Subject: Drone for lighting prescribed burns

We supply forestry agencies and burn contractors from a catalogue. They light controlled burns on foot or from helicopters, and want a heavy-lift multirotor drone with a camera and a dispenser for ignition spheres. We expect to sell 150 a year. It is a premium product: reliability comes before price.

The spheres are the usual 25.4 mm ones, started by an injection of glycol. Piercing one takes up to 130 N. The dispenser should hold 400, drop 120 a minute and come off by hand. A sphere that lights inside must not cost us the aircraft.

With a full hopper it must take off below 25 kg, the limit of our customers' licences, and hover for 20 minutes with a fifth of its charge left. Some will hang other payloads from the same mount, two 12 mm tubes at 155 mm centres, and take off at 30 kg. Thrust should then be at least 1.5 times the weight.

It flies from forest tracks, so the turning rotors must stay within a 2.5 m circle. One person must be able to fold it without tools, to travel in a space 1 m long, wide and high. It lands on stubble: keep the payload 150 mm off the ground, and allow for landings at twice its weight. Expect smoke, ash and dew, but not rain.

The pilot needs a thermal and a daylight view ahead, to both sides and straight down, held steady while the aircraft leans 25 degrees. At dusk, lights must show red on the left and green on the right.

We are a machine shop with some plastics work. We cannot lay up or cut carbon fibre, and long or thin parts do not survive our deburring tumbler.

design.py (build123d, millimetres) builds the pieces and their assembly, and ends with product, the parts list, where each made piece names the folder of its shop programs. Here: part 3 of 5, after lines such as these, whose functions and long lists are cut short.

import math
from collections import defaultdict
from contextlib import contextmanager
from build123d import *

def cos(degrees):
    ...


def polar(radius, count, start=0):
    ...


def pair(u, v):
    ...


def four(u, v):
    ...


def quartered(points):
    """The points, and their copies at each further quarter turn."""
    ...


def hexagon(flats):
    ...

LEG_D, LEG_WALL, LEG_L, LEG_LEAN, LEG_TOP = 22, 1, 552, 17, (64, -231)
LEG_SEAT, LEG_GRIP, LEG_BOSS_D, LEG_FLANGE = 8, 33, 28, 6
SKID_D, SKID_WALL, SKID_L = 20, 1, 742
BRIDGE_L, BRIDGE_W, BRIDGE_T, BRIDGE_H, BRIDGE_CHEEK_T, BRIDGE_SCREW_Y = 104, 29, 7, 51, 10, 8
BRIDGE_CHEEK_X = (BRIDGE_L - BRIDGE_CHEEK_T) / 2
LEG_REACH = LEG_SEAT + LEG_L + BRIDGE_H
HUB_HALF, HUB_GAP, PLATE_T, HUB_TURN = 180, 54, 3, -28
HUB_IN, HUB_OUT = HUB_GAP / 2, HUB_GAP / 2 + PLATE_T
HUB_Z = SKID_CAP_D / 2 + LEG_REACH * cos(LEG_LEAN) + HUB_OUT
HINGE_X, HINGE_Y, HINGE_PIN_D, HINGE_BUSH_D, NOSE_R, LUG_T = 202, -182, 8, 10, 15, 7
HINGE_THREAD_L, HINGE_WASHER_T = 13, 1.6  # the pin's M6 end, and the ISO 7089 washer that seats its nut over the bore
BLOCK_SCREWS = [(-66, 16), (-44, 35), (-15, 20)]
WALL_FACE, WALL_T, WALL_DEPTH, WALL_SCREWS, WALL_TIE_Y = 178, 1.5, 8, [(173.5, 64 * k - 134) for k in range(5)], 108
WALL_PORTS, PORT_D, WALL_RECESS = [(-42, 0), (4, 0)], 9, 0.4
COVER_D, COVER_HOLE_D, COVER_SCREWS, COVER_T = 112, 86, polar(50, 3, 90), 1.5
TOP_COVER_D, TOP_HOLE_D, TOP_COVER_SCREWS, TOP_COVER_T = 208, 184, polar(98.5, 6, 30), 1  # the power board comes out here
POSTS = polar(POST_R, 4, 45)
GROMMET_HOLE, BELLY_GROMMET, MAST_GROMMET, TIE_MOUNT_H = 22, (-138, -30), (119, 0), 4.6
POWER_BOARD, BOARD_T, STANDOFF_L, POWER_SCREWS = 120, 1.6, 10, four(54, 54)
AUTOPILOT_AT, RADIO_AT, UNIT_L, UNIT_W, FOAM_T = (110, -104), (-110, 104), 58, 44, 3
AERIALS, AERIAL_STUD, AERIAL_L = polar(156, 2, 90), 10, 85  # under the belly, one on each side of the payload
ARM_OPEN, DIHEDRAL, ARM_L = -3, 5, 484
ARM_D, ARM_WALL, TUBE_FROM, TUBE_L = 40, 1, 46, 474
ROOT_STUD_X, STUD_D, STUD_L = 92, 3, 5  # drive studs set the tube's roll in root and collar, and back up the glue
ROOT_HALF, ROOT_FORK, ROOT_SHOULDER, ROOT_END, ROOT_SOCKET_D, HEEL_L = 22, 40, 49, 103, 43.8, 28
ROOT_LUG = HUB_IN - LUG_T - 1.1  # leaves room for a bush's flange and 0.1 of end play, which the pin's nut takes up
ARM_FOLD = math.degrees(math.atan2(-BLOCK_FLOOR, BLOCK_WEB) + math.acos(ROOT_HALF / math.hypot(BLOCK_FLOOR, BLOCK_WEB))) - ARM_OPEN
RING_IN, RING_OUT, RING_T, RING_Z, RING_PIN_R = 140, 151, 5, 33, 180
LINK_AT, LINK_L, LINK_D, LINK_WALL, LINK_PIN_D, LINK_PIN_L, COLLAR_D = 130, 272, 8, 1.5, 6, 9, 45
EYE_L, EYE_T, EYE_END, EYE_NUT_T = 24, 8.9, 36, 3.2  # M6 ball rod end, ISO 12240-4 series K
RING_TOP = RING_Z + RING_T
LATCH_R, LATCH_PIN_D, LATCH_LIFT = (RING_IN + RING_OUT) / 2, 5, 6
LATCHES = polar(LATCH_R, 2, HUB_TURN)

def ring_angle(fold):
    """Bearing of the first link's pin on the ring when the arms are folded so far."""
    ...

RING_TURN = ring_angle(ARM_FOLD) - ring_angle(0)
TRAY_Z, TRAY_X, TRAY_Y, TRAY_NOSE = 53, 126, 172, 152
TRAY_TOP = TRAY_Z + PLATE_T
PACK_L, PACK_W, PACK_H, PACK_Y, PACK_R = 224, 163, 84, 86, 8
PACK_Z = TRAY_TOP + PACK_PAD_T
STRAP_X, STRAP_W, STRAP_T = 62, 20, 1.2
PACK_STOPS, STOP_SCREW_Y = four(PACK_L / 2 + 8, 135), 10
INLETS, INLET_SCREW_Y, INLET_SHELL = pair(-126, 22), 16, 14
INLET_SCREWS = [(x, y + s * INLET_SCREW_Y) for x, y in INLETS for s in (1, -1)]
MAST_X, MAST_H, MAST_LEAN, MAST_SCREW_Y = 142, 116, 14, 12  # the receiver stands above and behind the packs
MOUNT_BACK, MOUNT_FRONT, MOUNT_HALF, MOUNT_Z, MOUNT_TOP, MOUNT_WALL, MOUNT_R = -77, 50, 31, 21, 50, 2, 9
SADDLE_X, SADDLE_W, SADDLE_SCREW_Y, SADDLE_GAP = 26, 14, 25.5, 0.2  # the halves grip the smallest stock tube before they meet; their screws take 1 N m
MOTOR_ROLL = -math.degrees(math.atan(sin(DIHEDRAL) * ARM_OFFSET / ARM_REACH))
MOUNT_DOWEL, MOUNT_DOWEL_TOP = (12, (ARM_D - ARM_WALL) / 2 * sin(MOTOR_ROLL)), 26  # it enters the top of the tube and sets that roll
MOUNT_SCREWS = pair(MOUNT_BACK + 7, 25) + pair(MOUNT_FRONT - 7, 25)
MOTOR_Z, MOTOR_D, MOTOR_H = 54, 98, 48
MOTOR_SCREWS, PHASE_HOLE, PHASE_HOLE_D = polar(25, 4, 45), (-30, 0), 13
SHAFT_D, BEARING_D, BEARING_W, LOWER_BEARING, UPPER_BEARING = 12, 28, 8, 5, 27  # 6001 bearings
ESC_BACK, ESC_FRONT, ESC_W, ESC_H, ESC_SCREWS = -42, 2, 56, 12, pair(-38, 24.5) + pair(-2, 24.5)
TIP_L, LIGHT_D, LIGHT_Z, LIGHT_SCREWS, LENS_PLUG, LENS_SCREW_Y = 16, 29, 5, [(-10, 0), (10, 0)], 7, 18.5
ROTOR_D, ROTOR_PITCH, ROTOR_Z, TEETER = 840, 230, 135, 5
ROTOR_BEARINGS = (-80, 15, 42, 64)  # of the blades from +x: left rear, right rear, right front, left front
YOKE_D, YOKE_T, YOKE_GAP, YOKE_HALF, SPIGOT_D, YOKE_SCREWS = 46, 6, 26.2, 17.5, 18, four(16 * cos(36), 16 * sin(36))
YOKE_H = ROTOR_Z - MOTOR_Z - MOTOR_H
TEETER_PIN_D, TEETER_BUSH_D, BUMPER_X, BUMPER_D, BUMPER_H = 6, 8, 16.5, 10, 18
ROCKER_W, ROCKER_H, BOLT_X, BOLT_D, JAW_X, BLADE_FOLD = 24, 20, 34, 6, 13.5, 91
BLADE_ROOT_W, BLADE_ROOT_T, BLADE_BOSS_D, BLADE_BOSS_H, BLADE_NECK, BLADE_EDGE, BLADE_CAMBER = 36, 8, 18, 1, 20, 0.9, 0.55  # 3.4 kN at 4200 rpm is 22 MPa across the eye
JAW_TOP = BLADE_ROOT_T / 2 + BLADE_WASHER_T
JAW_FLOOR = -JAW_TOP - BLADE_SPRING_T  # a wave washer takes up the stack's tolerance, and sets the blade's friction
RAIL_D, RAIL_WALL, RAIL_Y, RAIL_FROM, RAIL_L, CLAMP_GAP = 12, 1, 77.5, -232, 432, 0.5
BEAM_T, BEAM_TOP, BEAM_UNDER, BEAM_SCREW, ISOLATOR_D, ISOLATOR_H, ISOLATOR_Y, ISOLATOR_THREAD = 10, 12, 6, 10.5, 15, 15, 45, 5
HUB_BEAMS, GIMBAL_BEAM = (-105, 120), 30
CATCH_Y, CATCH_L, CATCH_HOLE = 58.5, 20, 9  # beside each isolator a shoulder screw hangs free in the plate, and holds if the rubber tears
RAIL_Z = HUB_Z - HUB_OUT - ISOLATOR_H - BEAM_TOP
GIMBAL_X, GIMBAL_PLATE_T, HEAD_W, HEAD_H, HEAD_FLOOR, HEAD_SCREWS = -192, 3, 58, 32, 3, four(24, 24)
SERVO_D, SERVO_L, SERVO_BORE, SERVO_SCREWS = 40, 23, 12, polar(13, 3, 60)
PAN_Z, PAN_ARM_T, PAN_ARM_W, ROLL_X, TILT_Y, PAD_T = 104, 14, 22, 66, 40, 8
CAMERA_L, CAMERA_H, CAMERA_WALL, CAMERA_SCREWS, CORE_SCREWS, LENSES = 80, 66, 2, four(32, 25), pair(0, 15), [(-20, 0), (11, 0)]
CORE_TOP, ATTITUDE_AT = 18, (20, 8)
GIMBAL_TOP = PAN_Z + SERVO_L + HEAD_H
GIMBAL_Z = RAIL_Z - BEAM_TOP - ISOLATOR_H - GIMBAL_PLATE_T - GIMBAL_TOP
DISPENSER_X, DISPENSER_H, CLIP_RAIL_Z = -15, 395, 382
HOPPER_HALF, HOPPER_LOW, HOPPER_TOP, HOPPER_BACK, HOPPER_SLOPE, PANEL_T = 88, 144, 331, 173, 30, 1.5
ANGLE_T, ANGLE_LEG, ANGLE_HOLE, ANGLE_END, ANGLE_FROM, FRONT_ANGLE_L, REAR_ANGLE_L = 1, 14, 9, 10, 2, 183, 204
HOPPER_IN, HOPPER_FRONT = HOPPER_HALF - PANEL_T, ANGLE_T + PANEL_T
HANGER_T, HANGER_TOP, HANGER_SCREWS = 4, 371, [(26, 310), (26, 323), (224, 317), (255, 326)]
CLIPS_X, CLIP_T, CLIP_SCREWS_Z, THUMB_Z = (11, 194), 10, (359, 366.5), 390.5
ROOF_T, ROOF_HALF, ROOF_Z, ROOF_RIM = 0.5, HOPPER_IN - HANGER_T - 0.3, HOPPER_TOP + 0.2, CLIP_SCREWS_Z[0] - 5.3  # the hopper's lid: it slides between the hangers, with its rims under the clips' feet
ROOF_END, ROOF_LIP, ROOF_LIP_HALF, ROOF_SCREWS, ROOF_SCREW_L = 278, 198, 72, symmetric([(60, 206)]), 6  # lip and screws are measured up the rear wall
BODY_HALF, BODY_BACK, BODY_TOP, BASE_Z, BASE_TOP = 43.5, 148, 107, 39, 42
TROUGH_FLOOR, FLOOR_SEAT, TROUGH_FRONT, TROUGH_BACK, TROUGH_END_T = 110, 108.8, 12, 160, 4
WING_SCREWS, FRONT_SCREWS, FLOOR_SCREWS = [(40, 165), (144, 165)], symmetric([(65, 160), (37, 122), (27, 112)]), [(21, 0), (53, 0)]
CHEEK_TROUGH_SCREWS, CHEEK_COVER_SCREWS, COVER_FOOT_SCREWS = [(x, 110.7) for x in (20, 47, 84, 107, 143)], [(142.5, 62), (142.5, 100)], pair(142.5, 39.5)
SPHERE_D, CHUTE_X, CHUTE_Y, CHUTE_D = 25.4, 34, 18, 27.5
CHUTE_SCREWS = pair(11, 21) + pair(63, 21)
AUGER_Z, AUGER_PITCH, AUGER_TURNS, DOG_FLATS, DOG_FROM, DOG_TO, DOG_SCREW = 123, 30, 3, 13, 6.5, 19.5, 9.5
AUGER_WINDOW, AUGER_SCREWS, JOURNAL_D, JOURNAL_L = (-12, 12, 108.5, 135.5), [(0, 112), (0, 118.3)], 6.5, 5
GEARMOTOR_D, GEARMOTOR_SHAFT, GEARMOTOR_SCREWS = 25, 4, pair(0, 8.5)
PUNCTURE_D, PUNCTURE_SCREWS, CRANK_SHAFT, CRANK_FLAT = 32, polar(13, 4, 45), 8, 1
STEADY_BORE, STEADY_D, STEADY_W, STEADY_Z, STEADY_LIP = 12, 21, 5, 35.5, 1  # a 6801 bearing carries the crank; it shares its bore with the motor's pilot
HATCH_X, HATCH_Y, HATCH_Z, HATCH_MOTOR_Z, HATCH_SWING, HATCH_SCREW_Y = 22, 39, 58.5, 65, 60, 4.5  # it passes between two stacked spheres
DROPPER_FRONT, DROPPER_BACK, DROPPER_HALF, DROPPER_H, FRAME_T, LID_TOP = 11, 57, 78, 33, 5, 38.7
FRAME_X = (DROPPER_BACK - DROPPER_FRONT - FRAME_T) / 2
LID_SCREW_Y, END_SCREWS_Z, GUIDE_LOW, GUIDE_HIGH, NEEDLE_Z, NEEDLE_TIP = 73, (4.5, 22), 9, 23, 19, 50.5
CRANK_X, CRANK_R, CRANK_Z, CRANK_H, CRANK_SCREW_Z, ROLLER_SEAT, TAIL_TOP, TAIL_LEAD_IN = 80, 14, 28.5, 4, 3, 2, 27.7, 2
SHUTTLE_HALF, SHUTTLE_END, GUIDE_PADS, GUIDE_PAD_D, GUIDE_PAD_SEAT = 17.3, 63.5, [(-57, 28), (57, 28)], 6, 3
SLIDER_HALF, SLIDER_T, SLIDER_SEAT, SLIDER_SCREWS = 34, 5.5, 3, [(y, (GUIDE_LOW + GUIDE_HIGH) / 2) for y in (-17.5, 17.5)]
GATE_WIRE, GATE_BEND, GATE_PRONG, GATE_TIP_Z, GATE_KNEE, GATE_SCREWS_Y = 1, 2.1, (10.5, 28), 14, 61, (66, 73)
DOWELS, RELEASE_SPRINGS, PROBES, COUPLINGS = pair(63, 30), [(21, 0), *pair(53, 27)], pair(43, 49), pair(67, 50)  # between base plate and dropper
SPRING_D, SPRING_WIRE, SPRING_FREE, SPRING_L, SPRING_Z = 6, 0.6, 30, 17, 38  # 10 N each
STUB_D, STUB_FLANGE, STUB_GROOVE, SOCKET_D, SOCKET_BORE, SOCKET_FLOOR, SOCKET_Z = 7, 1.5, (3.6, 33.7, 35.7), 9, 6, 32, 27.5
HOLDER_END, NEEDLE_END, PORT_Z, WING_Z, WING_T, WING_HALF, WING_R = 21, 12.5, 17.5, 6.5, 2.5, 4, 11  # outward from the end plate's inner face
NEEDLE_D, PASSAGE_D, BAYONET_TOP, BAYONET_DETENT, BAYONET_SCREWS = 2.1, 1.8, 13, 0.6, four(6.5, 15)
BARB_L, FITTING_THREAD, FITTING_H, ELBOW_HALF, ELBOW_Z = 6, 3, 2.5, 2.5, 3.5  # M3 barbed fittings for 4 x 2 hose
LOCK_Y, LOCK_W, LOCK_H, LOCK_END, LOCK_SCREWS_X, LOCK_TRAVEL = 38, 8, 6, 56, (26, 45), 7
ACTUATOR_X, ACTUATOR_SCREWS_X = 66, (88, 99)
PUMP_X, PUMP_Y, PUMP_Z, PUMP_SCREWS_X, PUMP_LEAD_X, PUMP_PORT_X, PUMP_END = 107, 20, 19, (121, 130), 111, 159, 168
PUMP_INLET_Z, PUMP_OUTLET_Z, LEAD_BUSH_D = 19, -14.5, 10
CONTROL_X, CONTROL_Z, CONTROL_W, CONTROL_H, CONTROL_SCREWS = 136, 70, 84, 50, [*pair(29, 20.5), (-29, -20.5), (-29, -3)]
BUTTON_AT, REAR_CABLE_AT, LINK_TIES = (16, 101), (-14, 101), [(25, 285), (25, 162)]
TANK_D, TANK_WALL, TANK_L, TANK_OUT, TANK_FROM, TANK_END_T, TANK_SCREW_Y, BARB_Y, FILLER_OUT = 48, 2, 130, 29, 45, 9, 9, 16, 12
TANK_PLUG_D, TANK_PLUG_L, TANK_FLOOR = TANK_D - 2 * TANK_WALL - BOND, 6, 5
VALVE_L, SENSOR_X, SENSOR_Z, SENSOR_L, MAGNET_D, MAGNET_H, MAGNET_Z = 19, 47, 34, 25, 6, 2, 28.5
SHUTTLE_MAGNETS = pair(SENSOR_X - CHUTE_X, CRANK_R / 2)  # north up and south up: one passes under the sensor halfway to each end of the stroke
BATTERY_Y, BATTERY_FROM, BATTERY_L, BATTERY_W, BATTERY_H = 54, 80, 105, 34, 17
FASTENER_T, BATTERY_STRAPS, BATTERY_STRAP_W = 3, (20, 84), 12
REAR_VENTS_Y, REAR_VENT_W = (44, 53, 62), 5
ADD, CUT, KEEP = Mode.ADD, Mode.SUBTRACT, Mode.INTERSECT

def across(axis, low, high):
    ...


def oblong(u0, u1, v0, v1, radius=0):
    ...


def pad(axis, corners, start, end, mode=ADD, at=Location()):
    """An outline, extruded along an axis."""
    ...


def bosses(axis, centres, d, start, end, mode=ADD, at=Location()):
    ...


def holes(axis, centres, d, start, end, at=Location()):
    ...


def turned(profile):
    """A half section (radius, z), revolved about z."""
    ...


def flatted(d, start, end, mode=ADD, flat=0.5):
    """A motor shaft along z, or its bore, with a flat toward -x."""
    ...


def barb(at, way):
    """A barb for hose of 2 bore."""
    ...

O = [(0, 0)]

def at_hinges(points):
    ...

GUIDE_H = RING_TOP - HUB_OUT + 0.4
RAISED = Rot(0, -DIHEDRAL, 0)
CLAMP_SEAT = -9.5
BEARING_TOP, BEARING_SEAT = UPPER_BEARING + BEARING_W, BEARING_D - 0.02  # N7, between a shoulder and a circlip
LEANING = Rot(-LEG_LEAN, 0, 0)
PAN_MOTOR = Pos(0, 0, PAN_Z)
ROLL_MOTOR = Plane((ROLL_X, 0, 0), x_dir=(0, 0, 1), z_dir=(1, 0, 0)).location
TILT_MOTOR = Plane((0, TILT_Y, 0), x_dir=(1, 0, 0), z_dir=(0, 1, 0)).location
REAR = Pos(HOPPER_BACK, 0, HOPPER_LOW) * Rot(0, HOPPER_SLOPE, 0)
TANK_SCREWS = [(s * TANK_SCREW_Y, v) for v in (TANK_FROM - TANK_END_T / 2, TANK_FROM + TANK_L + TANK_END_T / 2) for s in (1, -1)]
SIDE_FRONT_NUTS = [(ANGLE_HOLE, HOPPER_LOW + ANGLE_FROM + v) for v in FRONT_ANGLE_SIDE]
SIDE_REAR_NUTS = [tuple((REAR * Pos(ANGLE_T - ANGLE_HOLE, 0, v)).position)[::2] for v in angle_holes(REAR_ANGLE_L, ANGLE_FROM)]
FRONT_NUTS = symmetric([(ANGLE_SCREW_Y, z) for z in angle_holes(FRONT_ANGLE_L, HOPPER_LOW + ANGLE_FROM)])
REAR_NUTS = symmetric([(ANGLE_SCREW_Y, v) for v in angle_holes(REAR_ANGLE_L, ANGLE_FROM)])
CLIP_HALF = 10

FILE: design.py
def make_servo_stator(bore):
    with BuildPart() as part:
        turned([(bore / 2, 1), (9, 1), (9, 13), (SERVO_D / 2, 13), (SERVO_D / 2, SERVO_L, 1), (bore / 2, SERVO_L)])
        holes("z", SERVO_SCREWS, 2.5, SERVO_L - 6, SERVO_L)
    return part.part


def make_servo_rotor(bore):
    with BuildPart() as part:
        turned([(bore / 2, 0), (SERVO_D / 2, 0, 1), (SERVO_D / 2, 12.5), (9.04, 12.5), (9.04, 0.95), (bore / 2, 0.95)])
        holes("z", SERVO_SCREWS, 2.5, 0, 6)
    return part.part


def make_gimbal_controller():
    with BuildPart() as part:
        pad("z", oblong(-22, HEAD_W / 2 - 3, -18, 18, 2), -11, 0)
    return part.part


def make_camera_core():
    floor = CAMERA_WALL - CAMERA_H / 2
    with BuildPart() as part:
        pad("y", oblong(-22, 32, -CORE_TOP, CORE_TOP, 2), -35, 24)
        pad("y", oblong(-14, 14, floor, 0), -24, 24)
        bosses("x", LENSES, 24, CAMERA_WALL + 1 - CAMERA_L / 2, 0)
        holes("z", CORE_SCREWS, 3, floor, floor + 6)
    return part.part


def make_attitude_sensor():
    with BuildPart() as part:
        pad("z", oblong(-8, 8, -10, 10, 1.5), 0, 5)
    return part.part


def make_camera_window():
    with BuildPart() as part:
        bosses("z", O, 25, 0, 2)
    return part.part


def make_status_button():
    with BuildPart() as part:
        turned([(0, -8), (4, -8), (4, 0), (5.5, 0), (5.5, 1.5), (3.5, 1.5), (3.5, 3, 1), (0, 3)])
    return part.part


def make_gearmotor(head, can, length, pilot, shaft, screws):
    """Its face is at z = 0 and its shaft points up. Gearhead and pilot are each a diameter and a length."""
    bore = shaft / 2 + 0.03
    with BuildPart() as part:
        turned([(0, -length), (can / 2, -length, 1), (can / 2, -head[1] - 1), (head[0] / 2, -head[1]), (head[0] / 2, 0), (pilot[0] / 2, 0), (pilot[0] / 2, pilot[1]),
                (bore, pilot[1]), (bore, -8), (0, -8)])
        holes("z", screws, 3, -6, 0)
    return part.part


def make_output_shaft(d, length, inside, flat=0.5):
    with BuildPart() as part:
        bosses("z", O, d, -inside, 1)
        flatted(d, 1, length, flat=flat)
    return part.part


def make_hatch_motor():
    with BuildPart() as part:
        pad("z", oblong(-5, 5, -6, 6, 0.5), -9, 0)
        pad("z", oblong(-5, 5, -6, 6, 3.5), -27, -9)
        bosses("z", O, 4, 0, 0.6)
        holes("z", O, 3.06, -6, 0.6)
        holes("z", pair(0, HATCH_SCREW_Y), 1.6, -3, 0)
    return part.part


def make_release_actuator():
    with BuildPart() as part:
        pad("y", oblong(ACTUATOR_X, ACTUATOR_X + 37, 0, 15, 1), -5, 5)
        holes("x", [(0, LOCK_H / 2)], 4.06, ACTUATOR_X, ACTUATOR_X + 18)
        holes("z", [(x, 0) for x in ACTUATOR_SCREWS_X], 3, 0, 6)
    return part.part


def make_release_rod():
    with BuildPart() as part:
        bosses("x", [(0, LOCK_H / 2)], 4, LOCK_END, ACTUATOR_X + 18)
        bosses("x", [(0, LOCK_H / 2)], 3, LOCK_END - 4.5, LOCK_END)
    return part.part


def make_pump():
    with BuildPart() as part:
        pad("x", [(-13, -17, 9), (13, -17, 9), (13, BASE_Z - PUMP_Z), (-13, BASE_Z - PUMP_Z)], PUMP_X, BODY_BACK + 2)
        bosses("x", O, 36, BODY_BACK + 2, PUMP_END)
        bosses("z", [(PUMP_PORT_X, 0)], 7, 0, PUMP_INLET_Z)
        holes("z", [(PUMP_PORT_X, 0)], 3, PUMP_INLET_Z - 5, PUMP_INLET_Z)
        holes("x", [(0, PUMP_OUTLET_Z)], 3, PUMP_END - 5, PUMP_END)
        holes("x", O, 22.1, PUMP_END - 12, PUMP_END)
        holes("z", [(x, 0) for x in PUMP_SCREWS_X], 3, BASE_Z - PUMP_Z - 6, BASE_Z - PUMP_Z)
    return part.part


def make_pump_rotor():
    with BuildPart() as part:
        bosses("x", O, 22, PUMP_END - 12, PUMP_END - 4)
        bosses("x", polar(6.5, 3), 8, PUMP_END - 4, PUMP_END - 0.5)
    return part.part


def make_needle():
    tip = NEEDLE_TIP - DROPPER_HALF
    with BuildPart() as part:
        turned(oblong(0.6, NEEDLE_D / 2, tip, NEEDLE_END))
        pad("y", [(-1.1, tip - 1), (1.1, tip - 1), (1.1, tip + 5), (-1.1, tip - 0.3)], -2, 2, CUT)  # bevel
    return part.part


def make_check_valve():
    with BuildPart() as part:
        pad("z", hexagon(8), 0, VALVE_L - BARB_L)
        bosses("z", O, 5, 0.5 - TANK_FLOOR, 0)
        barb((0, 0, VALVE_L - BARB_L), (0, 0, 1))
        holes("z", O, 1.4, -TANK_FLOOR, VALVE_L)
    return part.part


def make_hose_barb():
    with BuildPart() as part:
        pad("z", hexagon(4.5), 0, FITTING_H)
        bosses("z", O, 3, -FITTING_THREAD, 0)
        barb((0, 0, FITTING_H), (0, 0, 1))
        holes("z", O, 1.4, -FITTING_THREAD, FITTING_H + BARB_L)
    return part.part


def make_hose_elbow():
    with BuildPart() as part:
        pad("z", oblong(-ELBOW_HALF, ELBOW_HALF, -ELBOW_HALF, ELBOW_HALF, 0.8), 0, ELBOW_Z + ELBOW_HALF)
        bosses("z", O, 3, -FITTING_THREAD, 0)
        barb((ELBOW_HALF, 0, ELBOW_Z), (1, 0, 0))
        holes("z", O, 1.6, -FITTING_THREAD, ELBOW_Z + 1)
        holes("x", [(0, ELBOW_Z)], 1.4, 0, ELBOW_HALF + BARB_L)
    return part.part


def make_heat_probe():
    with BuildPart() as part:
        pad("z", hexagon(5), 0, 4)
        turned([(0, DROPPER_H + 0.5 - BASE_TOP), (1.1, DROPPER_H + 0.5 - BASE_TOP, 0.8), (1.1, BASE_Z - BASE_TOP), (1.5, BASE_Z - BASE_TOP), (1.5, 0), (0, 0)])
    return part.part


def make_filler_cap():
    with BuildPart() as part:
        turned([(0, 0), (4.5, 0), (4.5, -11), (6, -11), (7, -9), (7, -7), (6.4, -6), (7, -4), (7, -2), (6.4, -1), (6.4, 0), (14, 0, 1), (14, 12, 2), (0, 12)])
        holes("z", polar(15, 10), 4, 0, 12)
    return part.part


def make_dispenser_pack():
    with BuildPart() as part:
        Box(BATTERY_H, BATTERY_W, BATTERY_L, align=(Align.MIN, Align.CENTER, Align.MIN))
        fillet(part.edges(), 3)
    return part.part


def make_pack_fastener():
    with BuildPart() as part:
        pad("x", oblong(-12.5, 12.5, BATTERY_STRAPS[0] + 10, BATTERY_STRAPS[1] - 10, 2), 0, FASTENER_T)
    return part.part


def make_dispenser_strap():
    """Round the pack, and through two of the rear wall's slots."""
    near, far = REAR_VENTS_Y[0] + REAR_VENT_W / 2 - BATTERY_Y, REAR_VENTS_Y[-1] - REAR_VENT_W / 2 - BATTERY_Y
    with BuildPart() as part:
        for t, mode in ((STRAP_T, ADD), (0, CUT)):
            pad("z", oblong(FASTENER_T - t, FASTENER_T + BATTERY_H + t, -BATTERY_W / 2 - t, BATTERY_W / 2 + t, 3 + t), -BATTERY_STRAP_W / 2, BATTERY_STRAP_W / 2, mode)
            pad("z", oblong(-PANEL_T - t, FASTENER_T, near - t, far + t), -BATTERY_STRAP_W / 2, BATTERY_STRAP_W / 2, mode)
    return part.part


# Where each copy goes, in the order of assembly. Screws into metal go in with medium thread-locker.
UP, DOWN = (0, 0, 1), (0, 0, -1)
PLACES, BODIES, JOINS, ORDER = defaultdict(list), defaultdict(list, airframe=[]), [], []
JOINTS, LOOPS, STOPS, DRIVES, BENDS, SPRINGS, HARNESSES = [], [], [], [], [], [], []
BENCH = [(ORDER, "airframe")]


def point(frame, x=0, y=0, z=0):
    return [round(v, 4) for v in (frame * Pos(x, y, z)).position]


def heading(frame, x, y, z):
    return [round(v, 6) for v in (frame * Pos(x, y, z)).position - frame.position]


def facing(at, way, x=None):
    return Plane(at, x_dir=x, z_dir=way).location


def copy(piece, place, body=None):
    PLACES[piece].append(place)
    name = f"{piece}-{len(PLACES[piece])}"
    BODIES[body or BENCH[-1][1]].append(name)
    return name


def step(names, way, travel=40, **more):
    BENCH[-1][0].append({"put": list(names), "from": list(way), "travel": travel, **more})


def put(piece, place, way=UP, travel=40, body=None, join=None, **more):
    """One copy, which comes from that way of its own frame."""
    name = copy(piece, place, body)
    step([name], heading(place, *way), travel, **more)
    if join:
        JOINS.append([name, *join])
    return name


def several(piece, frame, axis, centres, face, side, travel=30, body=None, join=None):
    """Screws, nuts or posts that stand on a face and come from one side (1 or -1) of it."""
    way = [side * (a == axis) for a in "xyz"]
    names = [copy(piece, frame * facing(across(axis, face, face).from_local_coords(c), way), body) for c in centres]
    step(names, heading(frame, *way), travel)
    if join:
        JOINS.extend([name, *join] for name in names)
    return names


def unit(fixed, moving, place, bodies, way=UP, travel=40):
    """The two parts of a bought unit that moves."""
    names = [copy(fixed, place, bodies[0]), copy(moving, place, bodies[1])]
    step(names, heading(place, *way), travel)
    return names


@contextmanager
def aside(name, way, travel, body=None, **more):
    """A group that is built on the bench, and then put in as one."""
    steps = []
    BENCH.append((steps, body or BENCH[-1][1]))
    yield
    BENCH.pop()
    BENCH[-1][0].append({"group": name, "steps": steps})
    step(["@" + name], way, travel, **more)


def joint(name, kind, on, frame, axis=UP, **more):
    """A joint at the frame's origin; it moves the body of the same name."""
    JOINTS.append({"name": name, "type": kind, "on": on, "moves": name, "at": point(frame), "axis": heading(frame, *axis), **more})


def drive(name, by, rated, peak, speed):
    DRIVES.append({"joint": name, "by": by, "rated": rated, "peak": peak, "speed": speed, "brake": False})


HUB = Pos(0, 0, HUB_Z)
QUARTER = [HUB * Rot(0, 0, HUB_TURN + 90 * k) for k in range(4)]  # left rear, right rear, right front, left front
CORNER = [q * Pos(HINGE_X, HINGE_Y) for q in QUARTER]
ROOT = [c * Rot(0, 0, ARM_OPEN) for c in CORNER]
ARM = [r * RAISED for r in ROOT]
TIP = [a * Pos(ARM_L, 0, 0) * Rot(MOTOR_ROLL, 0, 0) for a in ARM]
ALONG_X = facing((0, 0, 0), (1, 0, 0), (0, 1, 0))
FLIP = Rot(180, 0, 0)
GIMBAL = Pos(GIMBAL_X, 0, GIMBAL_Z)
DISPENSER = Pos(DISPENSER_X, 0, RAIL_Z - CLIP_RAIL_Z)
ROTOR_TURNS = [bearing - HUB_TURN - 90 * k - ARM_OPEN for k, bearing in enumerate(ROTOR_BEARINGS)]
# Before the arms fold, the latches are lifted and each rotor's blades are laid back along its arm.
STOWED = {"latch 1": LATCH_LIFT, "latch 2": LATCH_LIFT, **{f"rotor {k + 1}": (102 - turn) % 360 for k, turn in enumerate(ROTOR_TURNS)},
          **{f"blade {n}{side}": angle for n in (1, 2, 3, 4) for side, angle in (("a", 80), ("b", -80))}}


def fit_lower_hub():
    plate = put("Bottom plate", HUB * Pos(0, 0, -HUB_OUT))
    several("Broaching nut", HUB, "z", COVER_SCREWS, -HUB_IN, 1, join=(plate, "press"))
    several("Grommet", HUB, "z", [BELLY_GROMMET], -HUB_OUT, 1, join=(plate, "snap"))
    for k, corner in enumerate(CORNER):
        put("Hinge block", corner)
        if k % 2:
            several("Button screw M4x10", corner, "z", BLOCK_SCREWS, -HUB_OUT, -1)
        else:
            put("Leg socket", Rot(0, 0, 90 * k) * Pos(*LEG_TOP, HUB_Z - HUB_OUT) * LEANING, DOWN)
            several("Cap screw M4x16", corner, "z", BLOCK_SCREWS, -HUB_OUT - LEG_FLANGE, -1)
        wall = put("Side wall", QUARTER[k], travel=70)
        several("Button screw M3x8", QUARTER[k], "z", WALL_SCREWS, -HUB_OUT, -1)
        several("Port plug", QUARTER[k], "x", WALL_PORTS, WALL_FACE - WALL_RECESS, 1, join=(wall, "snap"))
        put("Tie mount", QUARTER[k] * facing((WALL_FACE - WALL_T, WALL_TIE_Y, 0), (-1, 0, 0), (0, 1, 0)), join=(wall, "glue"))
    several("Hub spacer", HUB, "z", POSTS, -HUB_IN, 1, 70)
    several("Button screw M4x10", HUB, "z", POSTS, -HUB_OUT, -1)
    mounts = [p for x in HUB_BEAMS for p in pair(x, ISOLATOR_Y)]
    several("Isolator", HUB, "z", mounts, -HUB_OUT, -1)
    several("Washer M4", HUB, "z", mounts, -HUB_IN, 1)
    several("Button screw M4x8", HUB, "z", mounts, 0.8 - HUB_IN, 1)
    several("Aerial", QUARTER[0], "z", AERIALS, -HUB_OUT, -1)
    several("Aerial nut", QUARTER[0], "z", AERIALS, -HUB_IN, 1)
    several("Standoff", QUARTER[0], "z", POWER_SCREWS, -HUB_IN, 1)
    several("Button screw M3x8", QUARTER[0], "z", POWER_SCREWS, -HUB_OUT, -1)
    put("Power board", QUARTER[0] * Pos(0, 0, STANDOFF_L - HUB_IN), travel=70)
    several("Button screw M3x6", QUARTER[0], "z", POWER_SCREWS, STANDOFF_L + BOARD_T - HUB_IN, 1)
    for piece, at in (("Autopilot", AUTOPILOT_AT), ("Radio", RADIO_AT)):
        foam = put("Damping pad", QUARTER[0] * Pos(*at, -HUB_IN), travel=70, join=(plate, "glue"))
        put(piece, QUARTER[0] * Pos(*at, FOAM_T - HUB_IN), travel=70, join=(foam, "glue"))

def fit_motor(k):
    arm, rotor, motor = f"arm {k + 1}", f"rotor {k + 1}", TIP[k] * Pos(0, 0, MOTOR_Z)
    spun = motor * Rot(0, 0, ROTOR_TURNS[k])
    with aside(f"motor {k + 1}", heading(motor, *UP), 40):
        base = put("Motor base", motor)
        upper = unit("Motor bearing outer", "Motor bearing inner", motor * Pos(0, 0, UPPER_BEARING), (arm, rotor), DOWN, 50)
        put("Bearing spacer", motor * Pos(0, 0, LOWER_BEARING + BEARING_W), DOWN)
        lower = unit("Motor bearing outer", "Motor bearing inner", motor * Pos(0, 0, LOWER_BEARING), (arm, rotor), DOWN)
        put("Circlip", motor * Pos(0, 0, LOWER_BEARING), DOWN, join=(base, "snap"))
        stator = put("Motor stator", motor, join=(base, "glue"))
        put("Wave washer", motor * Pos(0, 0, BEARING_TOP), body=rotor)
        with aside(f"bell {k + 1}", heading(motor, *UP), 60, rotor):  # balanced as one to G 2.5, with putty inside the rim
            bell = put("Motor bell", spun)
            put("Motor shaft", spun, travel=60, join=(bell, "press"))
            magnets = put("Magnet ring", spun, DOWN, join=(bell, "glue"))
        JOINS.extend([outer, base, "press"] for outer, _ in (upper, lower))
        put("Shaft retainer", motor * Pos(0, 0, LOWER_BEARING - 2), DOWN, body=rotor)
        several("Shaft screw", motor, "z", O, LOWER_BEARING - 2, -1, body=rotor)
        put("Motor plate", TIP[k] * Pos(0, 0, MOUNT_TOP), DOWN)
        several("Button screw M4x10", TIP[k], "z", MOTOR_SCREWS, MOUNT_TOP, -1)
    several("Wedge washer", TIP[k], "z", MOUNT_SCREWS, MOUNT_Z, -1)
    several("Cap screw M3x35", TIP[k], "z", MOUNT_SCREWS, MOUNT_Z - 1.8, -1, 50)
    joint(rotor, "hinge", arm, motor)
    drive(rotor, [stator, magnets], 3.3, 6.6, 25200)  # 0.083 N m an ampere, at 40 and 80 A


def fit_arm(k):
    arm, tip = f"arm {k + 1}", TIP[k]
    end = ARM[k] * Pos(TUBE_FROM + TUBE_L, 0, 0) * ALONG_X
    with aside(arm, heading(ROOT[k], 1, 0, 0), 70, arm):
        root = put("Arm root", ROOT[k])
        for side in (1, -1):
            several("Hinge bush", ROOT[k], "z", O, side * ROOT_LUG, side, join=(root, "press"))
        boom = put("Arm tube", ARM[k] * Pos(TUBE_FROM, 0, 0), (1, 0, 0), 70, join=(root, "glue"))
        collar = put("Link collar", ARM[k] * Pos(LINK_AT, 0, 0), (1, 0, 0), 410, join=(boom, "glue"))
        for x, d, ring in ((ROOT_STUD_X, ROOT_SOCKET_D, root), (LINK_AT, COLLAR_D, collar)):
            several("Drive stud", ARM[k], "z", [(x, 0)], -d / 2, -1, join=(ring, "press"))
        with aside(f"mount {k + 1}", heading(tip, *UP), 40):
            mount = put("Motor mount", tip)
            several("Mount dowel", tip, "z", [MOUNT_DOWEL], MOUNT_DOWEL_TOP, -1, join=(mount, "press"))
        for x in (SADDLE_X, -SADDLE_X):
            put("Mount clamp", tip * Pos(x, 0, 0), DOWN, join=(boom, "clamp"))
        several("Cap screw M4x16", tip, "z", four(SADDLE_X, SADDLE_SCREW_Y), CLAMP_SEAT + 4, -1)
        put("Motor drive", tip * Pos(0, 0, MOUNT_Z + MOUNT_WALL))
        several("Button screw M3x6", tip, "z", ESC_SCREWS, MOUNT_Z, -1)
        put("Tip cap", end, join=(boom, "glue"))
    put("Hinge pin", CORNER[k] * Pos(0, 0, HUB_IN), travel=80)
    several("Washer M6", CORNER[k], "z", O, -HUB_IN, -1)
    several("Lock nut M6", CORNER[k], "z", O, -HUB_IN - HINGE_WASHER_T, -1)
    BENCH.append((ORDER, arm))
    put("Light board", end * Pos(0, 0, LIGHT_Z))
    several("Small tapping screw", end, "z", LIGHT_SCREWS, LIGHT_Z + BOARD_T, 1)
    put("Green lens" if k in (1, 2) else "Red lens", end * Pos(0, 0, TIP_L))
    for side in (1, -1):
        several("Button screw M2.5x10", end, "x", [(0, TIP_L - LENS_PLUG / 2)], side * LENS_SCREW_Y, side)
    joint(arm, "hinge", "airframe", CORNER[k], range=[0, round(ARM_FOLD, 2)], after=STOWED)
    fit_motor(k)
    BENCH.pop()
    STOPS.extend({"joint": arm, "at": at, "between": [root, f"Hinge block-{k + 1}"]} for at in (0, round(ARM_FOLD, 2)))


def fit_upper_hub():
    with aside("hub lid", UP, 200):
        plate = put("Top plate", HUB * Pos(0, 0, HUB_IN))
        several("Broaching nut", HUB, "z", TOP_COVER_SCREWS, HUB_IN, -1, join=(plate, "press"))
        several("Grommet", HUB, "z", [MAST_GROMMET], HUB_IN, 1, join=(plate, "snap"))
        for at in INLETS:
            put("Pack socket", HUB * Pos(*at, HUB_IN), DOWN)
        several("Button screw M3x6", HUB, "z", INLET_SCREWS, HUB_OUT, 1)
    several("Button screw M4x10", QUARTER[0], "z", at_hinges(BLOCK_SCREWS), HUB_OUT, 1)
    several("Button screw M3x8", QUARTER[0], "z", quartered(WALL_SCREWS), HUB_OUT, 1)
    put("Top cover", HUB * Pos(0, 0, HUB_OUT))
    several("Button screw M3x6", HUB, "z", TOP_COVER_SCREWS, HUB_OUT + TOP_COVER_T, 1)
    put("Hub cover", HUB * Rot(0, 180, 0) * Pos(0, 0, HUB_OUT))
    several("Button screw M3x6", HUB, "z", COVER_SCREWS, -HUB_OUT - COVER_T, -1)
    several("Ring guide", HUB, "z", POSTS, HUB_OUT, 1)
    ring = put("Fold ring", HUB * Pos(0, 0, RING_Z), body="fold")
    joint("fold", "hinge", "airframe", HUB, range=[0, round(RING_TURN, 2)], after=STOWED, holds_by=["Latch pin-1", ring])
    for k in range(4):
        link = f"link {k + 1}"
        inner = (HUB * Rot(0, 0, ring_angle(0) + 90 * k) * Pos(RING_PIN_R, 0, RING_TOP)).position
        outer = (ROOT[k] * Pos(LINK_AT * cos(DIHEDRAL), 0, RING_TOP)).position
        frame = facing(inner, UP, outer - inner) * Pos(0, 0, LINK_PIN_L / 2)
        with aside(link, UP, 30, link):
            put("Link rod", frame * Pos(EYE_L, 0, 0) * ALONG_X)
            for name, end in (("inner", frame), ("outer", frame * Pos(LINK_L, 0, 0) * Rot(0, 0, 180))):
                with aside(f"{name} eye {k + 1}", heading(end, -1, 0, 0), 30):  # set so that the latched ring holds the arm on its stop
                    put("Link eye", end)
                    several("Link nut", end, "x", O, EYE_L - EYE_NUT_T, 1)
        for x, body in ((0, "fold"), (LINK_L, f"arm {k + 1}")):
            put("Link pin", frame * Pos(x, 0, LINK_PIN_L / 2), body=body)
        joint(link, "hinge", "fold", frame)
        LOOPS.append({"between": [link, f"arm {k + 1}"], "at": point(frame, LINK_L), "axis": UP})
    several("Tray post", HUB, "z", POSTS, HUB_OUT + GUIDE_H, 1)
    with aside("tray", UP, 150):
        put("Battery tray", HUB * Pos(0, 0, TRAY_Z))
        for x, y in PACK_STOPS:
            stop = HUB * Pos(x, y, TRAY_TOP) * Rot(0, 0, 180 * (x < 0))
            put("Pack stop", stop)
            several("Tapping screw", stop, "z", pair(0, STOP_SCREW_Y), -PLATE_T, -1)
        with aside("mast", UP, 30):
            head = HUB * Pos(MAST_X + MAST_LEAN, 0, TRAY_TOP + MAST_H)
            put("Receiver mast", HUB * Pos(MAST_X, 0, TRAY_TOP))
            put("Satellite receiver", head)
            several("Button screw M3x8", head, "z", pair(0, MAST_SCREW_Y), -4, -1)
        several("Tapping screw", HUB, "z", pair(MAST_X, MAST_SCREW_Y), TRAY_Z, -1)
        for n, at in enumerate(LATCHES, 1):
            latch = HUB * Pos(*at, TRAY_TOP)
            unit("Latch body", "Latch pin", latch, ("airframe", f"latch {n}"))
            several("Latch nut", latch, "z", O, -PLATE_T, -1)
            joint(f"latch {n}", "slide", "airframe", latch, range=[0, LATCH_LIFT])
    several("Button screw M4x35", HUB, "z", POSTS, TRAY_TOP, 1, 50)


def fit_legs():
    for n in (1, 2):
        foot = Rot(0, 0, 180 * (n - 1)) * Pos(*LEG_TOP, HUB_Z - HUB_OUT) * LEANING * Pos(0, 0, -LEG_REACH)
        skid = foot * Pos(-LEG_TOP[0], 0, 0) * ALONG_X
        with aside(f"leg {n}", heading(foot, *DOWN), 50):
            runner = put("Skid tube", skid * Pos(0, 0, -SKID_L / 2))
            for side in (1, -1):
                put("Bridge cheek", foot * Pos(side * BRIDGE_CHEEK_X, 0, 0), (side, 0, 0), 420, join=(runner, "glue"))
                several("Skid cap", skid, "z", O, side * SKID_L / 2, side, 60, join=(runner, "press"))
            bridge = put("Leg bridge", foot * Pos(0, 0, BRIDGE_H))
            several("Button screw M4x16", foot, "z", four(BRIDGE_CHEEK_X, BRIDGE_SCREW_Y), BRIDGE_H, 1)
            leg = put("Leg tube", foot * Pos(0, 0, BRIDGE_H), travel=50, join=(bridge, "glue"))
        JOINS.append([leg, f"Leg socket-{n}", "glue"])


def clamp_rails(beam, name):
    for n, side in enumerate((-1, 1), 1):
        put("Rail cap", Pos(0, side * RAIL_Y, 0) * beam, DOWN, 12)
        JOINS.append([name, f"Payload rail-{n}", "clamp"])
    several("Cap screw M3x20", beam, "z", pair(0, RAIL_Y - BEAM_SCREW) + pair(0, RAIL_Y + BEAM_SCREW), BEAM_TOP, 1)


def fit_rails():
    level = Pos(0, 0, RAIL_Z)
    with aside("payload mount", DOWN, 60):
        put("Rail beam", level * Pos(HUB_BEAMS[0], 0, 0))
        for side in (-1, 1):
            put("Payload rail", level * Pos(RAIL_FROM, side * RAIL_Y, 0) * ALONG_X, (0, -1, 0))
        put("Rail beam", level * Pos(HUB_BEAMS[1], 0, 0))
        for n, x in enumerate(HUB_BEAMS, 1):
            clamp_rails(level * Pos(x, 0, 0), f"Rail beam-{n}")
        for x in (GIMBAL_X - GIMBAL_BEAM, GIMBAL_X + GIMBAL_BEAM):
            beam = level * Pos(x, 0, 0) * FLIP
            clamp_rails(beam, put("Rail beam", beam))
            several("Isolator", beam, "z", pair(0, ISOLATOR_Y), BEAM_TOP, 1)
            several("Button screw M4x10", beam, "z", pair(0, ISOLATOR_Y), BEAM_UNDER, -1)
    several("Button screw M4x10", level, "z", [p for x in HUB_BEAMS for p in pair(x, ISOLATOR_Y)], BEAM_UNDER, -1)
    several("Catch screw", level, "z", [p for x in HUB_BEAMS for p in pair(x, CATCH_Y)], BEAM_TOP + CATCH_L, 1, 40)


def fit_gimbal():
    pan, roll, tilt = GIMBAL * PAN_MOTOR, GIMBAL * ROLL_MOTOR, GIMBAL * TILT_MOTOR
    with aside("gimbal", DOWN, 40):
        put("Gimbal head", pan * Pos(0, 0, SERVO_L))
        drive("pan", unit("Pan motor stator", "Pan motor rotor", pan, ("airframe", "pan"), DOWN), 0.2, 0.4, 180)
        several("Cap screw M2.5x8", pan, "z", SERVO_SCREWS, SERVO_L + HEAD_FLOOR, 1)
        with aside("gimbal top", UP, 30):
            plate = put("Gimbal plate", GIMBAL * Pos(0, 0, GIMBAL_TOP))
            put("Gimbal controller", GIMBAL * Pos(0, 0, GIMBAL_TOP), DOWN, join=(plate, "glue"))
        several("Tapping screw", GIMBAL, "z", HEAD_SCREWS, GIMBAL_TOP + GIMBAL_PLATE_T, 1)
        put("Pan arm", GIMBAL, DOWN, body="pan")
        several("Cap screw M2.5x8", pan, "z", SERVO_SCREWS, -4, -1, body="pan")
        drive("roll", unit("Gimbal motor stator", "Gimbal motor rotor", roll, ("pan", "roll"), DOWN), 0.2, 0.4, 180)
        several("Cap screw M2.5x8", roll, "z", SERVO_SCREWS, SERVO_L + 4, 1, body="pan")
        put("Roll yoke", GIMBAL, (-1, 0, 0), body="roll")
        several("Cap screw M2.5x8", roll, "z", SERVO_SCREWS, -4, -1, body="roll")
        drive("tilt", unit("Gimbal motor stator", "Gimbal motor rotor", tilt, ("roll", "tilt"), DOWN), 0.2, 0.4, 180)
        several("Cap screw M2.5x8", tilt, "z", SERVO_SCREWS, SERVO_L + 4, 1, body="roll")
        shell = put("Camera shell", GIMBAL, (0, -1, 0), body="tilt")
        several("Cap screw M2.5x8", tilt, "z", SERVO_SCREWS, -4, -1, 90, body="tilt")
        for window, lens in zip(("Camera window", "Thermal window"), LENSES):
            several(window, GIMBAL, "x", [lens], -CAMERA_L / 2 - 3, -1, body="tilt", join=(shell, "glue"))
        with aside("camera", (0, -1, 0), 90, "tilt"):
            core = put("Camera core", GIMBAL)
            put("Attitude sensor", GIMBAL * Pos(*ATTITUDE_AT, CORE_TOP), join=(core, "glue"))
        several("Button screw M3x6", GIMBAL, "z", CORE_SCREWS, -CAMERA_H / 2, -1, body="tilt")
        put("Camera cover", GIMBAL, (0, -1, 0), body="tilt")
        several("Small tapping screw", GIMBAL, "y", CAMERA_SCREWS, -TILT_Y, -1, body="tilt")
    several("Washer M4", GIMBAL, "z", four(GIMBAL_BEAM, ISOLATOR_Y), GIMBAL_TOP, -1)
    several("Button screw M4x8", GIMBAL, "z", four(GIMBAL_BEAM, ISOLATOR_Y), GIMBAL_TOP - 0.8, -1)
    several("Catch screw", GIMBAL, "z", four(GIMBAL_BEAM, CATCH_Y), GIMBAL_TOP + GIMBAL_PLATE_T + ISOLATOR_H - CATCH_L, -1)
    joint("pan", "hinge", "airframe", pan, range=[-320, 320])
    joint("roll", "hinge", "pan", roll, range=[-45, 45])
    joint("tilt", "hinge", "roll", tilt, range=[-120, 45])


CONTROL = DISPENSER * facing((CONTROL_X, 0, CONTROL_Z), (-1, 0, 0), (0, -1, 0))
AGITATOR = DISPENSER * facing((TROUGH_BACK, 0, AUGER_Z), (-1, 0, 0), DOWN)
PUNCTURE = DISPENSER * Pos(CRANK_X, 0, BASE_TOP) * FLIP
PUNCTURE_RATED = 2.15  # N m
TANK = DISPENSER * REAR * Pos(TANK_OUT, 0, TANK_FROM)
BATTERY = DISPENSER * REAR * Pos(0, BATTERY_Y, BATTERY_FROM)
SIDES = (("left", -1), ("right", 1))


def holder_frame(side):
    return DISPENSER * facing((CHUTE_X, side * DROPPER_HALF, NEEDLE_Z), (0, side, 0), (1, 0, 0))


def elbows(side):
    """The swivel elbows between a pump and its needle; each barb points along its frame's x."""
    x, y = COUPLINGS[side > 0]
    return {"pump": DISPENSER * facing((PUMP_END, side * PUMP_Y, PUMP_Z + PUMP_OUTLET_Z), (1, 0, 0), (0, side, 0)),
            "stub": DISPENSER * Pos(x, y, BASE_TOP + STUB_FLANGE), "socket": DISPENSER * facing((x, y, SOCKET_Z), DOWN, (0, side, 0))}


def fit_dispenser_drive():
    plate = put("Base plate", DISPENSER)
    several("Lead bush", DISPENSER, "z", pair(PUMP_LEAD_X, PUMP_Y), BASE_TOP, 1, join=(plate, "press"))
    for at in COUPLINGS:
        put("Hose stub", DISPENSER * Pos(*at), join=(plate, "press"))
        put("Stub ring", DISPENSER * Pos(*at, sum(STUB_GROOVE[1:]) / 2), DOWN, 10)
    for _, side in SIDES:
        put("Hose elbow", elbows(side)["stub"])
    several("Heat probe", DISPENSER, "z", PROBES, BASE_TOP, 1)
    motor = unit("Puncture motor", "Puncture motor shaft", PUNCTURE, ("airframe", "crank"), DOWN)
    with aside("crank bearing", DOWN, 30):
        housing = put("Crank housing", DISPENSER * Pos(CRANK_X, 0))
        outer, _ = unit("Journal bearing outer", "Journal bearing inner", DISPENSER * Pos(CRANK_X, 0, STEADY_Z), ("airframe", "crank"))
        JOINS.append([outer, housing, "press"])
    several("Button screw M3x12", PUNCTURE, "z", PUNCTURE_SCREWS, BASE_TOP - STEADY_Z + STEADY_LIP, 1)
    crank = DISPENSER * Pos(CRANK_X, 0, CRANK_Z)
    put("Crank", crank, DOWN, body="crank")
    joint("crank", "hinge", "airframe", crank)
    several("Set screw", crank, "x", [(0, CRANK_SCREW_Z)], CRANK_FLAT - CRANK_SHAFT / 2 - 5, -1, body="crank")
    for n in (1, 2):
        roller = crank * Pos(CRANK_R, 0, -ROLLER_SEAT - 4 * n)
        unit("Crank bearing inner", "Crank bearing outer", roller, ("crank", f"roller {n}"), DOWN)
        joint(f"roller {n}", "hinge", "crank", roller * Pos(0, 0, 2))
    several("Cap screw M3x12", roller, "z", O, 0, -1, body="crank")
    drive("crank", motor, PUNCTURE_RATED, 3.2, 410)  # 0.72 N m an ampere, limited to 4.5 A; 130 N on the needle asks 2.1 N m with the friction of the guides
    several("Shuttle sensor", DISPENSER, "z", [(SENSOR_X, 0)], SENSOR_Z, 1)
    for face, side in ((BASE_TOP, 1), (BASE_Z, -1)):
        several("Sensor nut", DISPENSER, "z", [(SENSOR_X, 0)], face, side)
    for name, side in SIDES:
        lock, frame = f"{name} lock", DISPENSER * Pos(0, side * LOCK_Y, BASE_TOP)
        with aside(lock, UP, 30):
            actuator = unit("Release actuator", "Release rod", frame, ("airframe", lock))
            put("Release lock", frame, (-1, 0, 0), body=lock)
        several("Button screw M3x8", frame, "z", [(x, 0) for x in ACTUATOR_SCREWS_X], BASE_Z - BASE_TOP, -1)
        joint(lock, "slide", "airframe", frame * Pos(LOCK_END, 0, LOCK_H / 2), (-1, 0, 0), range=[0, LOCK_TRAVEL])
        drive(lock, actuator, 40, 80, 7.5)
    with aside("chutes", UP, 80):
        housing = put("Chute housing", DISPENSER)
        for name, side in SIDES:
            hatch, frame = f"{name} hatch", DISPENSER * Pos(HATCH_X, side * HATCH_Y, HATCH_MOTOR_Z) * FLIP
            with aside(hatch, (1, 0, 0), 60):
                motor = unit("Hatch motor", "Hatch motor shaft", frame, ("airframe", hatch))
                flap = put("Hatch", DISPENSER * Pos(HATCH_X, side * HATCH_Y, HATCH_Z), DOWN, body=hatch, join=(motor[1], "glue"))
            STOPS.extend({"joint": hatch, "at": at, "between": [flap, housing]} for at in (0, HATCH_SWING))
            several("Cap screw M1.6x4", frame, "z", pair(0, HATCH_SCREW_Y), 2, 1)
            joint(hatch, "hinge", "airframe", frame, (0, 0, side), range=[0, HATCH_SWING])
            drive(hatch, motor, 0.07, 0.2, 360)
    several("Button screw M3x6", DISPENSER, "z", CHUTE_SCREWS, BASE_TOP + 3, 1)
    for at in RELEASE_SPRINGS:
        seat = DISPENSER * Pos(*at, SPRING_Z)
        SPRINGS.append({"copy": put("Release spring", seat, DOWN, join=(housing, "glue")), "from": ["dropper", point(seat)], "to": ["airframe", point(seat, z=SPRING_L)]})
    for name, side in SIDES:
        pump, frame = f"{name} pump", DISPENSER * Pos(0, side * PUMP_Y, PUMP_Z)
        drive(pump, unit("Pump", "Pump rotor", frame, ("airframe", pump), DOWN), 0.03, 0.08, 2700)  # 0.4 mL in a quarter of a second
        several("Button screw M3x8", frame, "z", [(x, 0) for x in PUMP_SCREWS_X], BASE_TOP - PUMP_Z, 1)
        put("Hose elbow", elbows(side)["pump"])
        several("Hose barb", frame, "z", [(PUMP_PORT_X, 0)], PUMP_INLET_Z, 1)
        joint(pump, "hinge", "airframe", frame * Pos(PUMP_END - 8, 0, 0), (1, 0, 0))
    with aside("rear cover", UP, 80):
        put("Rear cover", DISPENSER)
        several("Status button", DISPENSER, "x", [BUTTON_AT], BODY_BACK, 1)
        several("Button nut", DISPENSER, "x", [BUTTON_AT], BODY_BACK - 2, -1)
        put("Control board", CONTROL)
        several("Small tapping screw", CONTROL, "z", CONTROL_SCREWS, BOARD_T, 1)
    several("Tapping screw", DISPENSER, "z", COVER_FOOT_SCREWS, BASE_Z, -1)
    put("Trough", DISPENSER)
    several("Tapping screw", DISPENSER, "z", FLOOR_SCREWS, FLOOR_SEAT, 1)
    motor = unit("Agitator motor", "Agitator motor shaft", AGITATOR, ("airframe", "agitator"), DOWN)
    several("Button screw M3x8", AGITATOR, "z", GEARMOTOR_SCREWS, TROUGH_END_T, 1)
    put("Auger dog", AGITATOR, UP, 20, "agitator")
    several("Set screw", AGITATOR, "x", [(0, DOG_SCREW)], -DOG_FLATS / 2, -1, body="agitator")
    put("Auger", AGITATOR, UP, 170, "agitator")
    joint("agitator", "hinge", "airframe", AGITATOR)
    drive("agitator", motor, 0.4, 1.1, 600)
    for name, side in SIDES:
        put(f"{name.title()} cheek", DISPENSER * Pos(0, side * (BODY_HALF + PANEL_T / 2) - PANEL_T / 2, 0), (1, 0, 0), 190)
        several("Tapping screw", DISPENSER, "y", CHEEK_TROUGH_SCREWS + CHEEK_COVER_SCREWS, side * (BODY_HALF + PANEL_T), side)


def fit_hopper():
    rear, outside = DISPENSER * REAR, HOPPER_HALF + ANGLE_T
    with aside("front wall", (-1, 0, 0), 30):
        wall = put("Hopper front", DISPENSER * Pos(ANGLE_T, 0, 0))
        several("Broaching nut", DISPENSER, "x", FRONT_NUTS, HOPPER_FRONT, 1, join=(wall, "press"))
        put("Auger bearing", DISPENSER, (1, 0, 0))
        several("Tapping screw", DISPENSER, "x", AUGER_SCREWS, ANGLE_T, -1)
    several("Tapping screw", DISPENSER, "x", FRONT_SCREWS, ANGLE_T, -1)
    for n, (name, side) in enumerate(SIDES, 1):
        with aside(f"{name} wall", (0, side, 0), 40):
            wall = put("Hopper side", DISPENSER * Pos(0, side * (HOPPER_IN + PANEL_T / 2) - PANEL_T / 2, 0))
            several("Broaching nut", DISPENSER, "y", SIDE_FRONT_NUTS + SIDE_REAR_NUTS, side * HOPPER_IN, -side, join=(wall, "press"))
            put("Hanger", DISPENSER * Pos(0, side * (HOPPER_IN - HANGER_T / 2) - HANGER_T / 2, 0), (0, -side, 0))
            several("Button screw M3x6", DISPENSER, "y", HANGER_SCREWS, side * HOPPER_HALF, side)
            for x in CLIPS_X:
                frame = DISPENSER * Pos(x, side * RAIL_Y, CLIP_RAIL_Z) * Rot(0, 0, 90 - 90 * side)
                clip = put("Rail clip", frame, join=(f"Payload rail-{n}", "snap"))
                several("Insert", frame, "y", [(0, THUMB_Z - CLIP_RAIL_Z)], -CLIP_HALF, -1, join=(clip, "press"))  # knurled and melted in
            several("Long tapping screw", DISPENSER, "y", [(x, z) for x in CLIPS_X for z in CLIP_SCREWS_Z], side * HOPPER_IN, side)
        several("Tapping screw", DISPENSER, "y", WING_SCREWS, side * HOPPER_HALF, side)
        put("Front angle", DISPENSER * Pos(0, side * outside, HOPPER_LOW + ANGLE_FROM + FRONT_ANGLE_L / 2) * Rot(90 + 90 * side, 0, 0) * Pos(0, 0, -FRONT_ANGLE_L / 2), (-1, -1, 0))
        several("Button screw M3x4", DISPENSER, "y", SIDE_FRONT_NUTS, side * outside, side)
    several("Button screw M3x4", DISPENSER, "x", FRONT_NUTS, 0, -1)
    with aside("rear wall", heading(rear, 1, 0, 0), 8):
        wall = put("Hopper rear", rear)
        several("Broaching nut", rear, "x", REAR_NUTS + ROOF_SCREWS, -PANEL_T, -1, join=(wall, "press"))
        for _, side in SIDES:
            put("Rear angle", rear * Pos(ANGLE_T, side * outside, ANGLE_FROM + REAR_ANGLE_L / 2) * Rot(0, 0, 180) * Rot(90 - 90 * side, 0, 0) * Pos(0, 0, -REAR_ANGLE_L / 2), (-1, -1, 0))
        several("Button screw M3x4", rear, "x", REAR_NUTS, ANGLE_T, 1)
        with aside("reservoir", heading(rear, 1, 0, 0), 30):
            barrel = put("Reservoir tube", TANK)
            put("Reservoir bottom", TANK, DOWN, join=(barrel, "glue"))
            several("Check valve", TANK, "z", pair(0, BARB_Y), -TANK_END_T, -1)
            top = put("Reservoir top", TANK * Pos(0, 0, TANK_L), join=(barrel, "glue"))
            put("Filler cap", TANK * Pos(FILLER_OUT, 0, TANK_L + TANK_END_T + 10), join=(top, "press"))
        several("Tapping screw", rear, "x", TANK_SCREWS, -PANEL_T, -1)
        put("Pack fastener", BATTERY, (1, 0, 0), join=(wall, "glue"))
    for _, side in SIDES:
        several("Button screw M3x4", DISPENSER, "y", SIDE_REAR_NUTS, side * outside, side)
    for x, z in LINK_TIES:
        put("Tie mount", DISPENSER * facing((x, HOPPER_HALF, z), (0, 1, 0), UP), join=("Hopper side-2", "glue"))
    put("Dispenser pack", BATTERY * Pos(FASTENER_T, 0, 0), (1, 0, 0), join=("Pack fastener-1", "glue"))  # one half of the fastener sticks to the pack, and pulls off the other
    for z in BATTERY_STRAPS:
        strap = copy("Dispenser strap", BATTERY * Pos(0, 0, z))
        BENCH[-1][0].append({"put": [strap], "in_place": "wound"})
        JOINS.extend([strap, other, "tie"] for other in ("Dispenser pack-1", wall))
    put("Hopper lid", DISPENSER, (1, 0, 0), 300)  # drawn out the same way for filling
    several("Lid screw", rear, "x", ROOF_SCREWS, ROOF_T, 1)


def fit_dropper():
    # The dropper is built whole and goes on with both locks forward; here its lid goes on before the studs
    middle = DISPENSER * Pos(CHUTE_X, 0, 0)
    with aside("dropper lid", DOWN, 50, "dropper"):
        lid = put("Dropper lid", DISPENSER)
        several("Dropper dowel", DISPENSER, "z", DOWELS, DROPPER_H, 1, join=(lid, "press"))
        for (_, side), at in zip(SIDES, COUPLINGS):
            put("Hose socket", DISPENSER * Pos(*at), DOWN, join=(lid, "press"))
            put("Hose elbow", elbows(side)["socket"])
    for name, side in SIDES:
        several("Lock stud", DISPENSER, "z", [(x, side * LOCK_Y) for x in LOCK_SCREWS_X], BASE_TOP - 6, -1, 50, f"{name} lock")
        put("Sphere gate", middle * Rot(0, 0, 90 - 90 * side), DOWN, body="dropper")
        several("Button screw M3x6", middle, "z", [(0, side * y) for y in GATE_SCREWS_Y], DROPPER_H - GATE_WIRE, -1, body="dropper")
    with aside("dropper", DOWN, 50, "dropper"):
        shuttle = put("Shuttle", middle, body="shuttle")
        put("Shuttle slider", middle, (-1, 0, 0), body="shuttle")
        several("Button screw M3x6", middle, "x", SLIDER_SCREWS, -SHUTTLE_HALF - SLIDER_SEAT, -1, body="shuttle")
        several("Shuttle magnet", middle, "z", SHUTTLE_MAGNETS, MAGNET_Z, 1, body="shuttle")
        several("Cap screw M2x6", middle, "z", SHUTTLE_MAGNETS, MAGNET_Z + MAGNET_H, 1, body="shuttle")
        for side in (1, -1):
            several("Guide pad", middle, "x", GUIDE_PADS, side * SHUTTLE_HALF, side, body="shuttle", join=(shuttle, "press"))
            put("Dropper side", middle * Pos(side * FRAME_X, 0, 0), (side, 0, 0), 70)
        for name, side in SIDES:
            put("Dropper end", middle * Rot(0, 0, 90 - 90 * side) * Pos(0, DROPPER_HALF, 0), (0, 1, 0))
            several("Button screw M2.5x10", middle, "y", [(x, z) for x in (FRAME_X, -FRAME_X) for z in END_SCREWS_Z], side * (DROPPER_HALF + FRAME_T), side)
            frame = holder_frame(side)
            with aside(f"{name} needle", (0, side, 0), 45):
                holder = put("Needle holder", frame)
                put("Needle", frame, DOWN, join=(holder, "glue"))
                several("Hose barb", frame, "x", [(0, PORT_Z)], WING_HALF, 1)
                put("Holder spring", frame * Pos(0, 0, FRAME_T), DOWN)
            for turn in (0, 180):
                put("Bayonet catch", frame * Rot(0, 0, turn), (0, 1, 0))
            several("Button screw M2.5x12", frame, "z", BAYONET_SCREWS, BAYONET_TOP, 1)
    several("Button screw M2.5x10", middle, "z", four(FRAME_X, LID_SCREW_Y), LID_TOP, 1, body="dropper")
    # To shed it, the crank is backed off and the locks open; three springs then throw it clear of dowels, rollers and couplings with 31 N.
    joint("dropper", "slide", "airframe", middle, DOWN, range=[0, 20], comes_out=True, holds_by=["Lock stud-1", lid], after={"left lock": LOCK_TRAVEL, "right lock": LOCK_TRAVEL})
    joint("shuttle", "slide", "dropper", middle * Pos(0, 0, NEEDLE_Z), (0, 1, 0), range=[-CRANK_R, CRANK_R])


def fit_dispenser():
    with aside("dispenser", DOWN, 40):
        fit_dispenser_drive()
        fit_hopper()
        fit_dropper()
    for _, side in SIDES:
        several("Thumb screw", DISPENSER, "y", [(x, THUMB_Z) for x in CLIPS_X], side * (RAIL_Y + CLIP_HALF), side)

def fit_rotor(k):
    rotor, teeter = f"rotor {k + 1}", f"teeter {k + 1}"
    seat = TIP[k] * Pos(0, 0, MOTOR_Z + MOTOR_H) * Rot(0, 0, ROTOR_TURNS[k])
    pivot = seat * Pos(0, 0, YOKE_H)
    put("Rotor yoke", seat, body=rotor)
    several("Cap screw M3x12", seat, "z", YOKE_SCREWS, YOKE_T, 1, body=rotor)
    bumpers = several("Teeter bumper", seat, "z", polar(BUMPER_X, 2), YOKE_T, 1, body=rotor)
    with aside(teeter, heading(seat, *UP), 40, teeter):
        hub = put("Rotor hub", pivot)
        joint(teeter, "hinge", rotor, pivot, (0, 1, 0), range=[-TEETER, TEETER], holds_by=[bumpers[0], hub])
        for side, name in ((1, "a"), (-1, "b")):
            fold, bolt = f"blade {k + 1}{name}", pivot * Rot(0, 0, 90 - 90 * side) * Pos(BOLT_X, 0, 0)
            several("Teeter bush", pivot, "y", O, side * ROCKER_W / 2, side, join=(hub, "press"))
            with aside(fold, heading(bolt, 1, 0, 0), 50, fold):  # a rotor's blades are weighed, and paired to 0.1 per cent of their moment
                wing = put("Blade CW" if k % 2 else "Blade CCW", bolt)
                put("Blade bush", bolt, join=(wing, "press"))
            washers = [put("Blade washer", bolt * Pos(0, 0, z), (0, 1, 0), 30) for z in (-JAW_TOP, BLADE_ROOT_T / 2)]
            put("Blade spring washer", bolt * Pos(0, 0, JAW_FLOOR), (0, 1, 0), 30)
            several("Blade bolt", bolt, "z", O, ROCKER_H / 2, 1, 40)
            several("Washer M5", bolt, "z", O, -ROCKER_H / 2, -1, 12)
            several("Lock nut M5", bolt, "z", O, -ROCKER_H / 2 - 1, -1, 12)
            joint(fold, "hinge", teeter, bolt, range=[-BLADE_FOLD, BLADE_FOLD], holds_by=[washers[0], wing])
    several("Teeter pin", pivot, "y", O, YOKE_HALF, 1, 55, rotor)
    several("Washer M5", pivot, "y", O, -YOKE_HALF, -1, body=rotor)
    several("Lock nut M5", pivot, "y", O, -YOKE_HALF - 1, -1, body=rotor)
    BENDS.extend([bumper, hub] for bumper in bumpers)


def fit_packs():
    for turn in (180, 0):
        put("Pack pad", HUB * Rot(0, 0, turn) * Pos(0, PACK_Y, TRAY_TOP), join=("Battery tray-1", "glue"))
    packs = [put("Flight pack", HUB * Pos(0, side * PACK_Y, PACK_Z), travel=120) for _, side in SIDES]
    for x in (STRAP_X, -STRAP_X):
        strap = copy("Pack strap", HUB * Pos(x, 0, 0))
        ORDER.append({"put": [strap], "in_place": "wound"})
        JOINS.extend([strap, other, "tie"] for other in (*packs, "Battery tray-1"))  # buckled, and opened for each change of packs
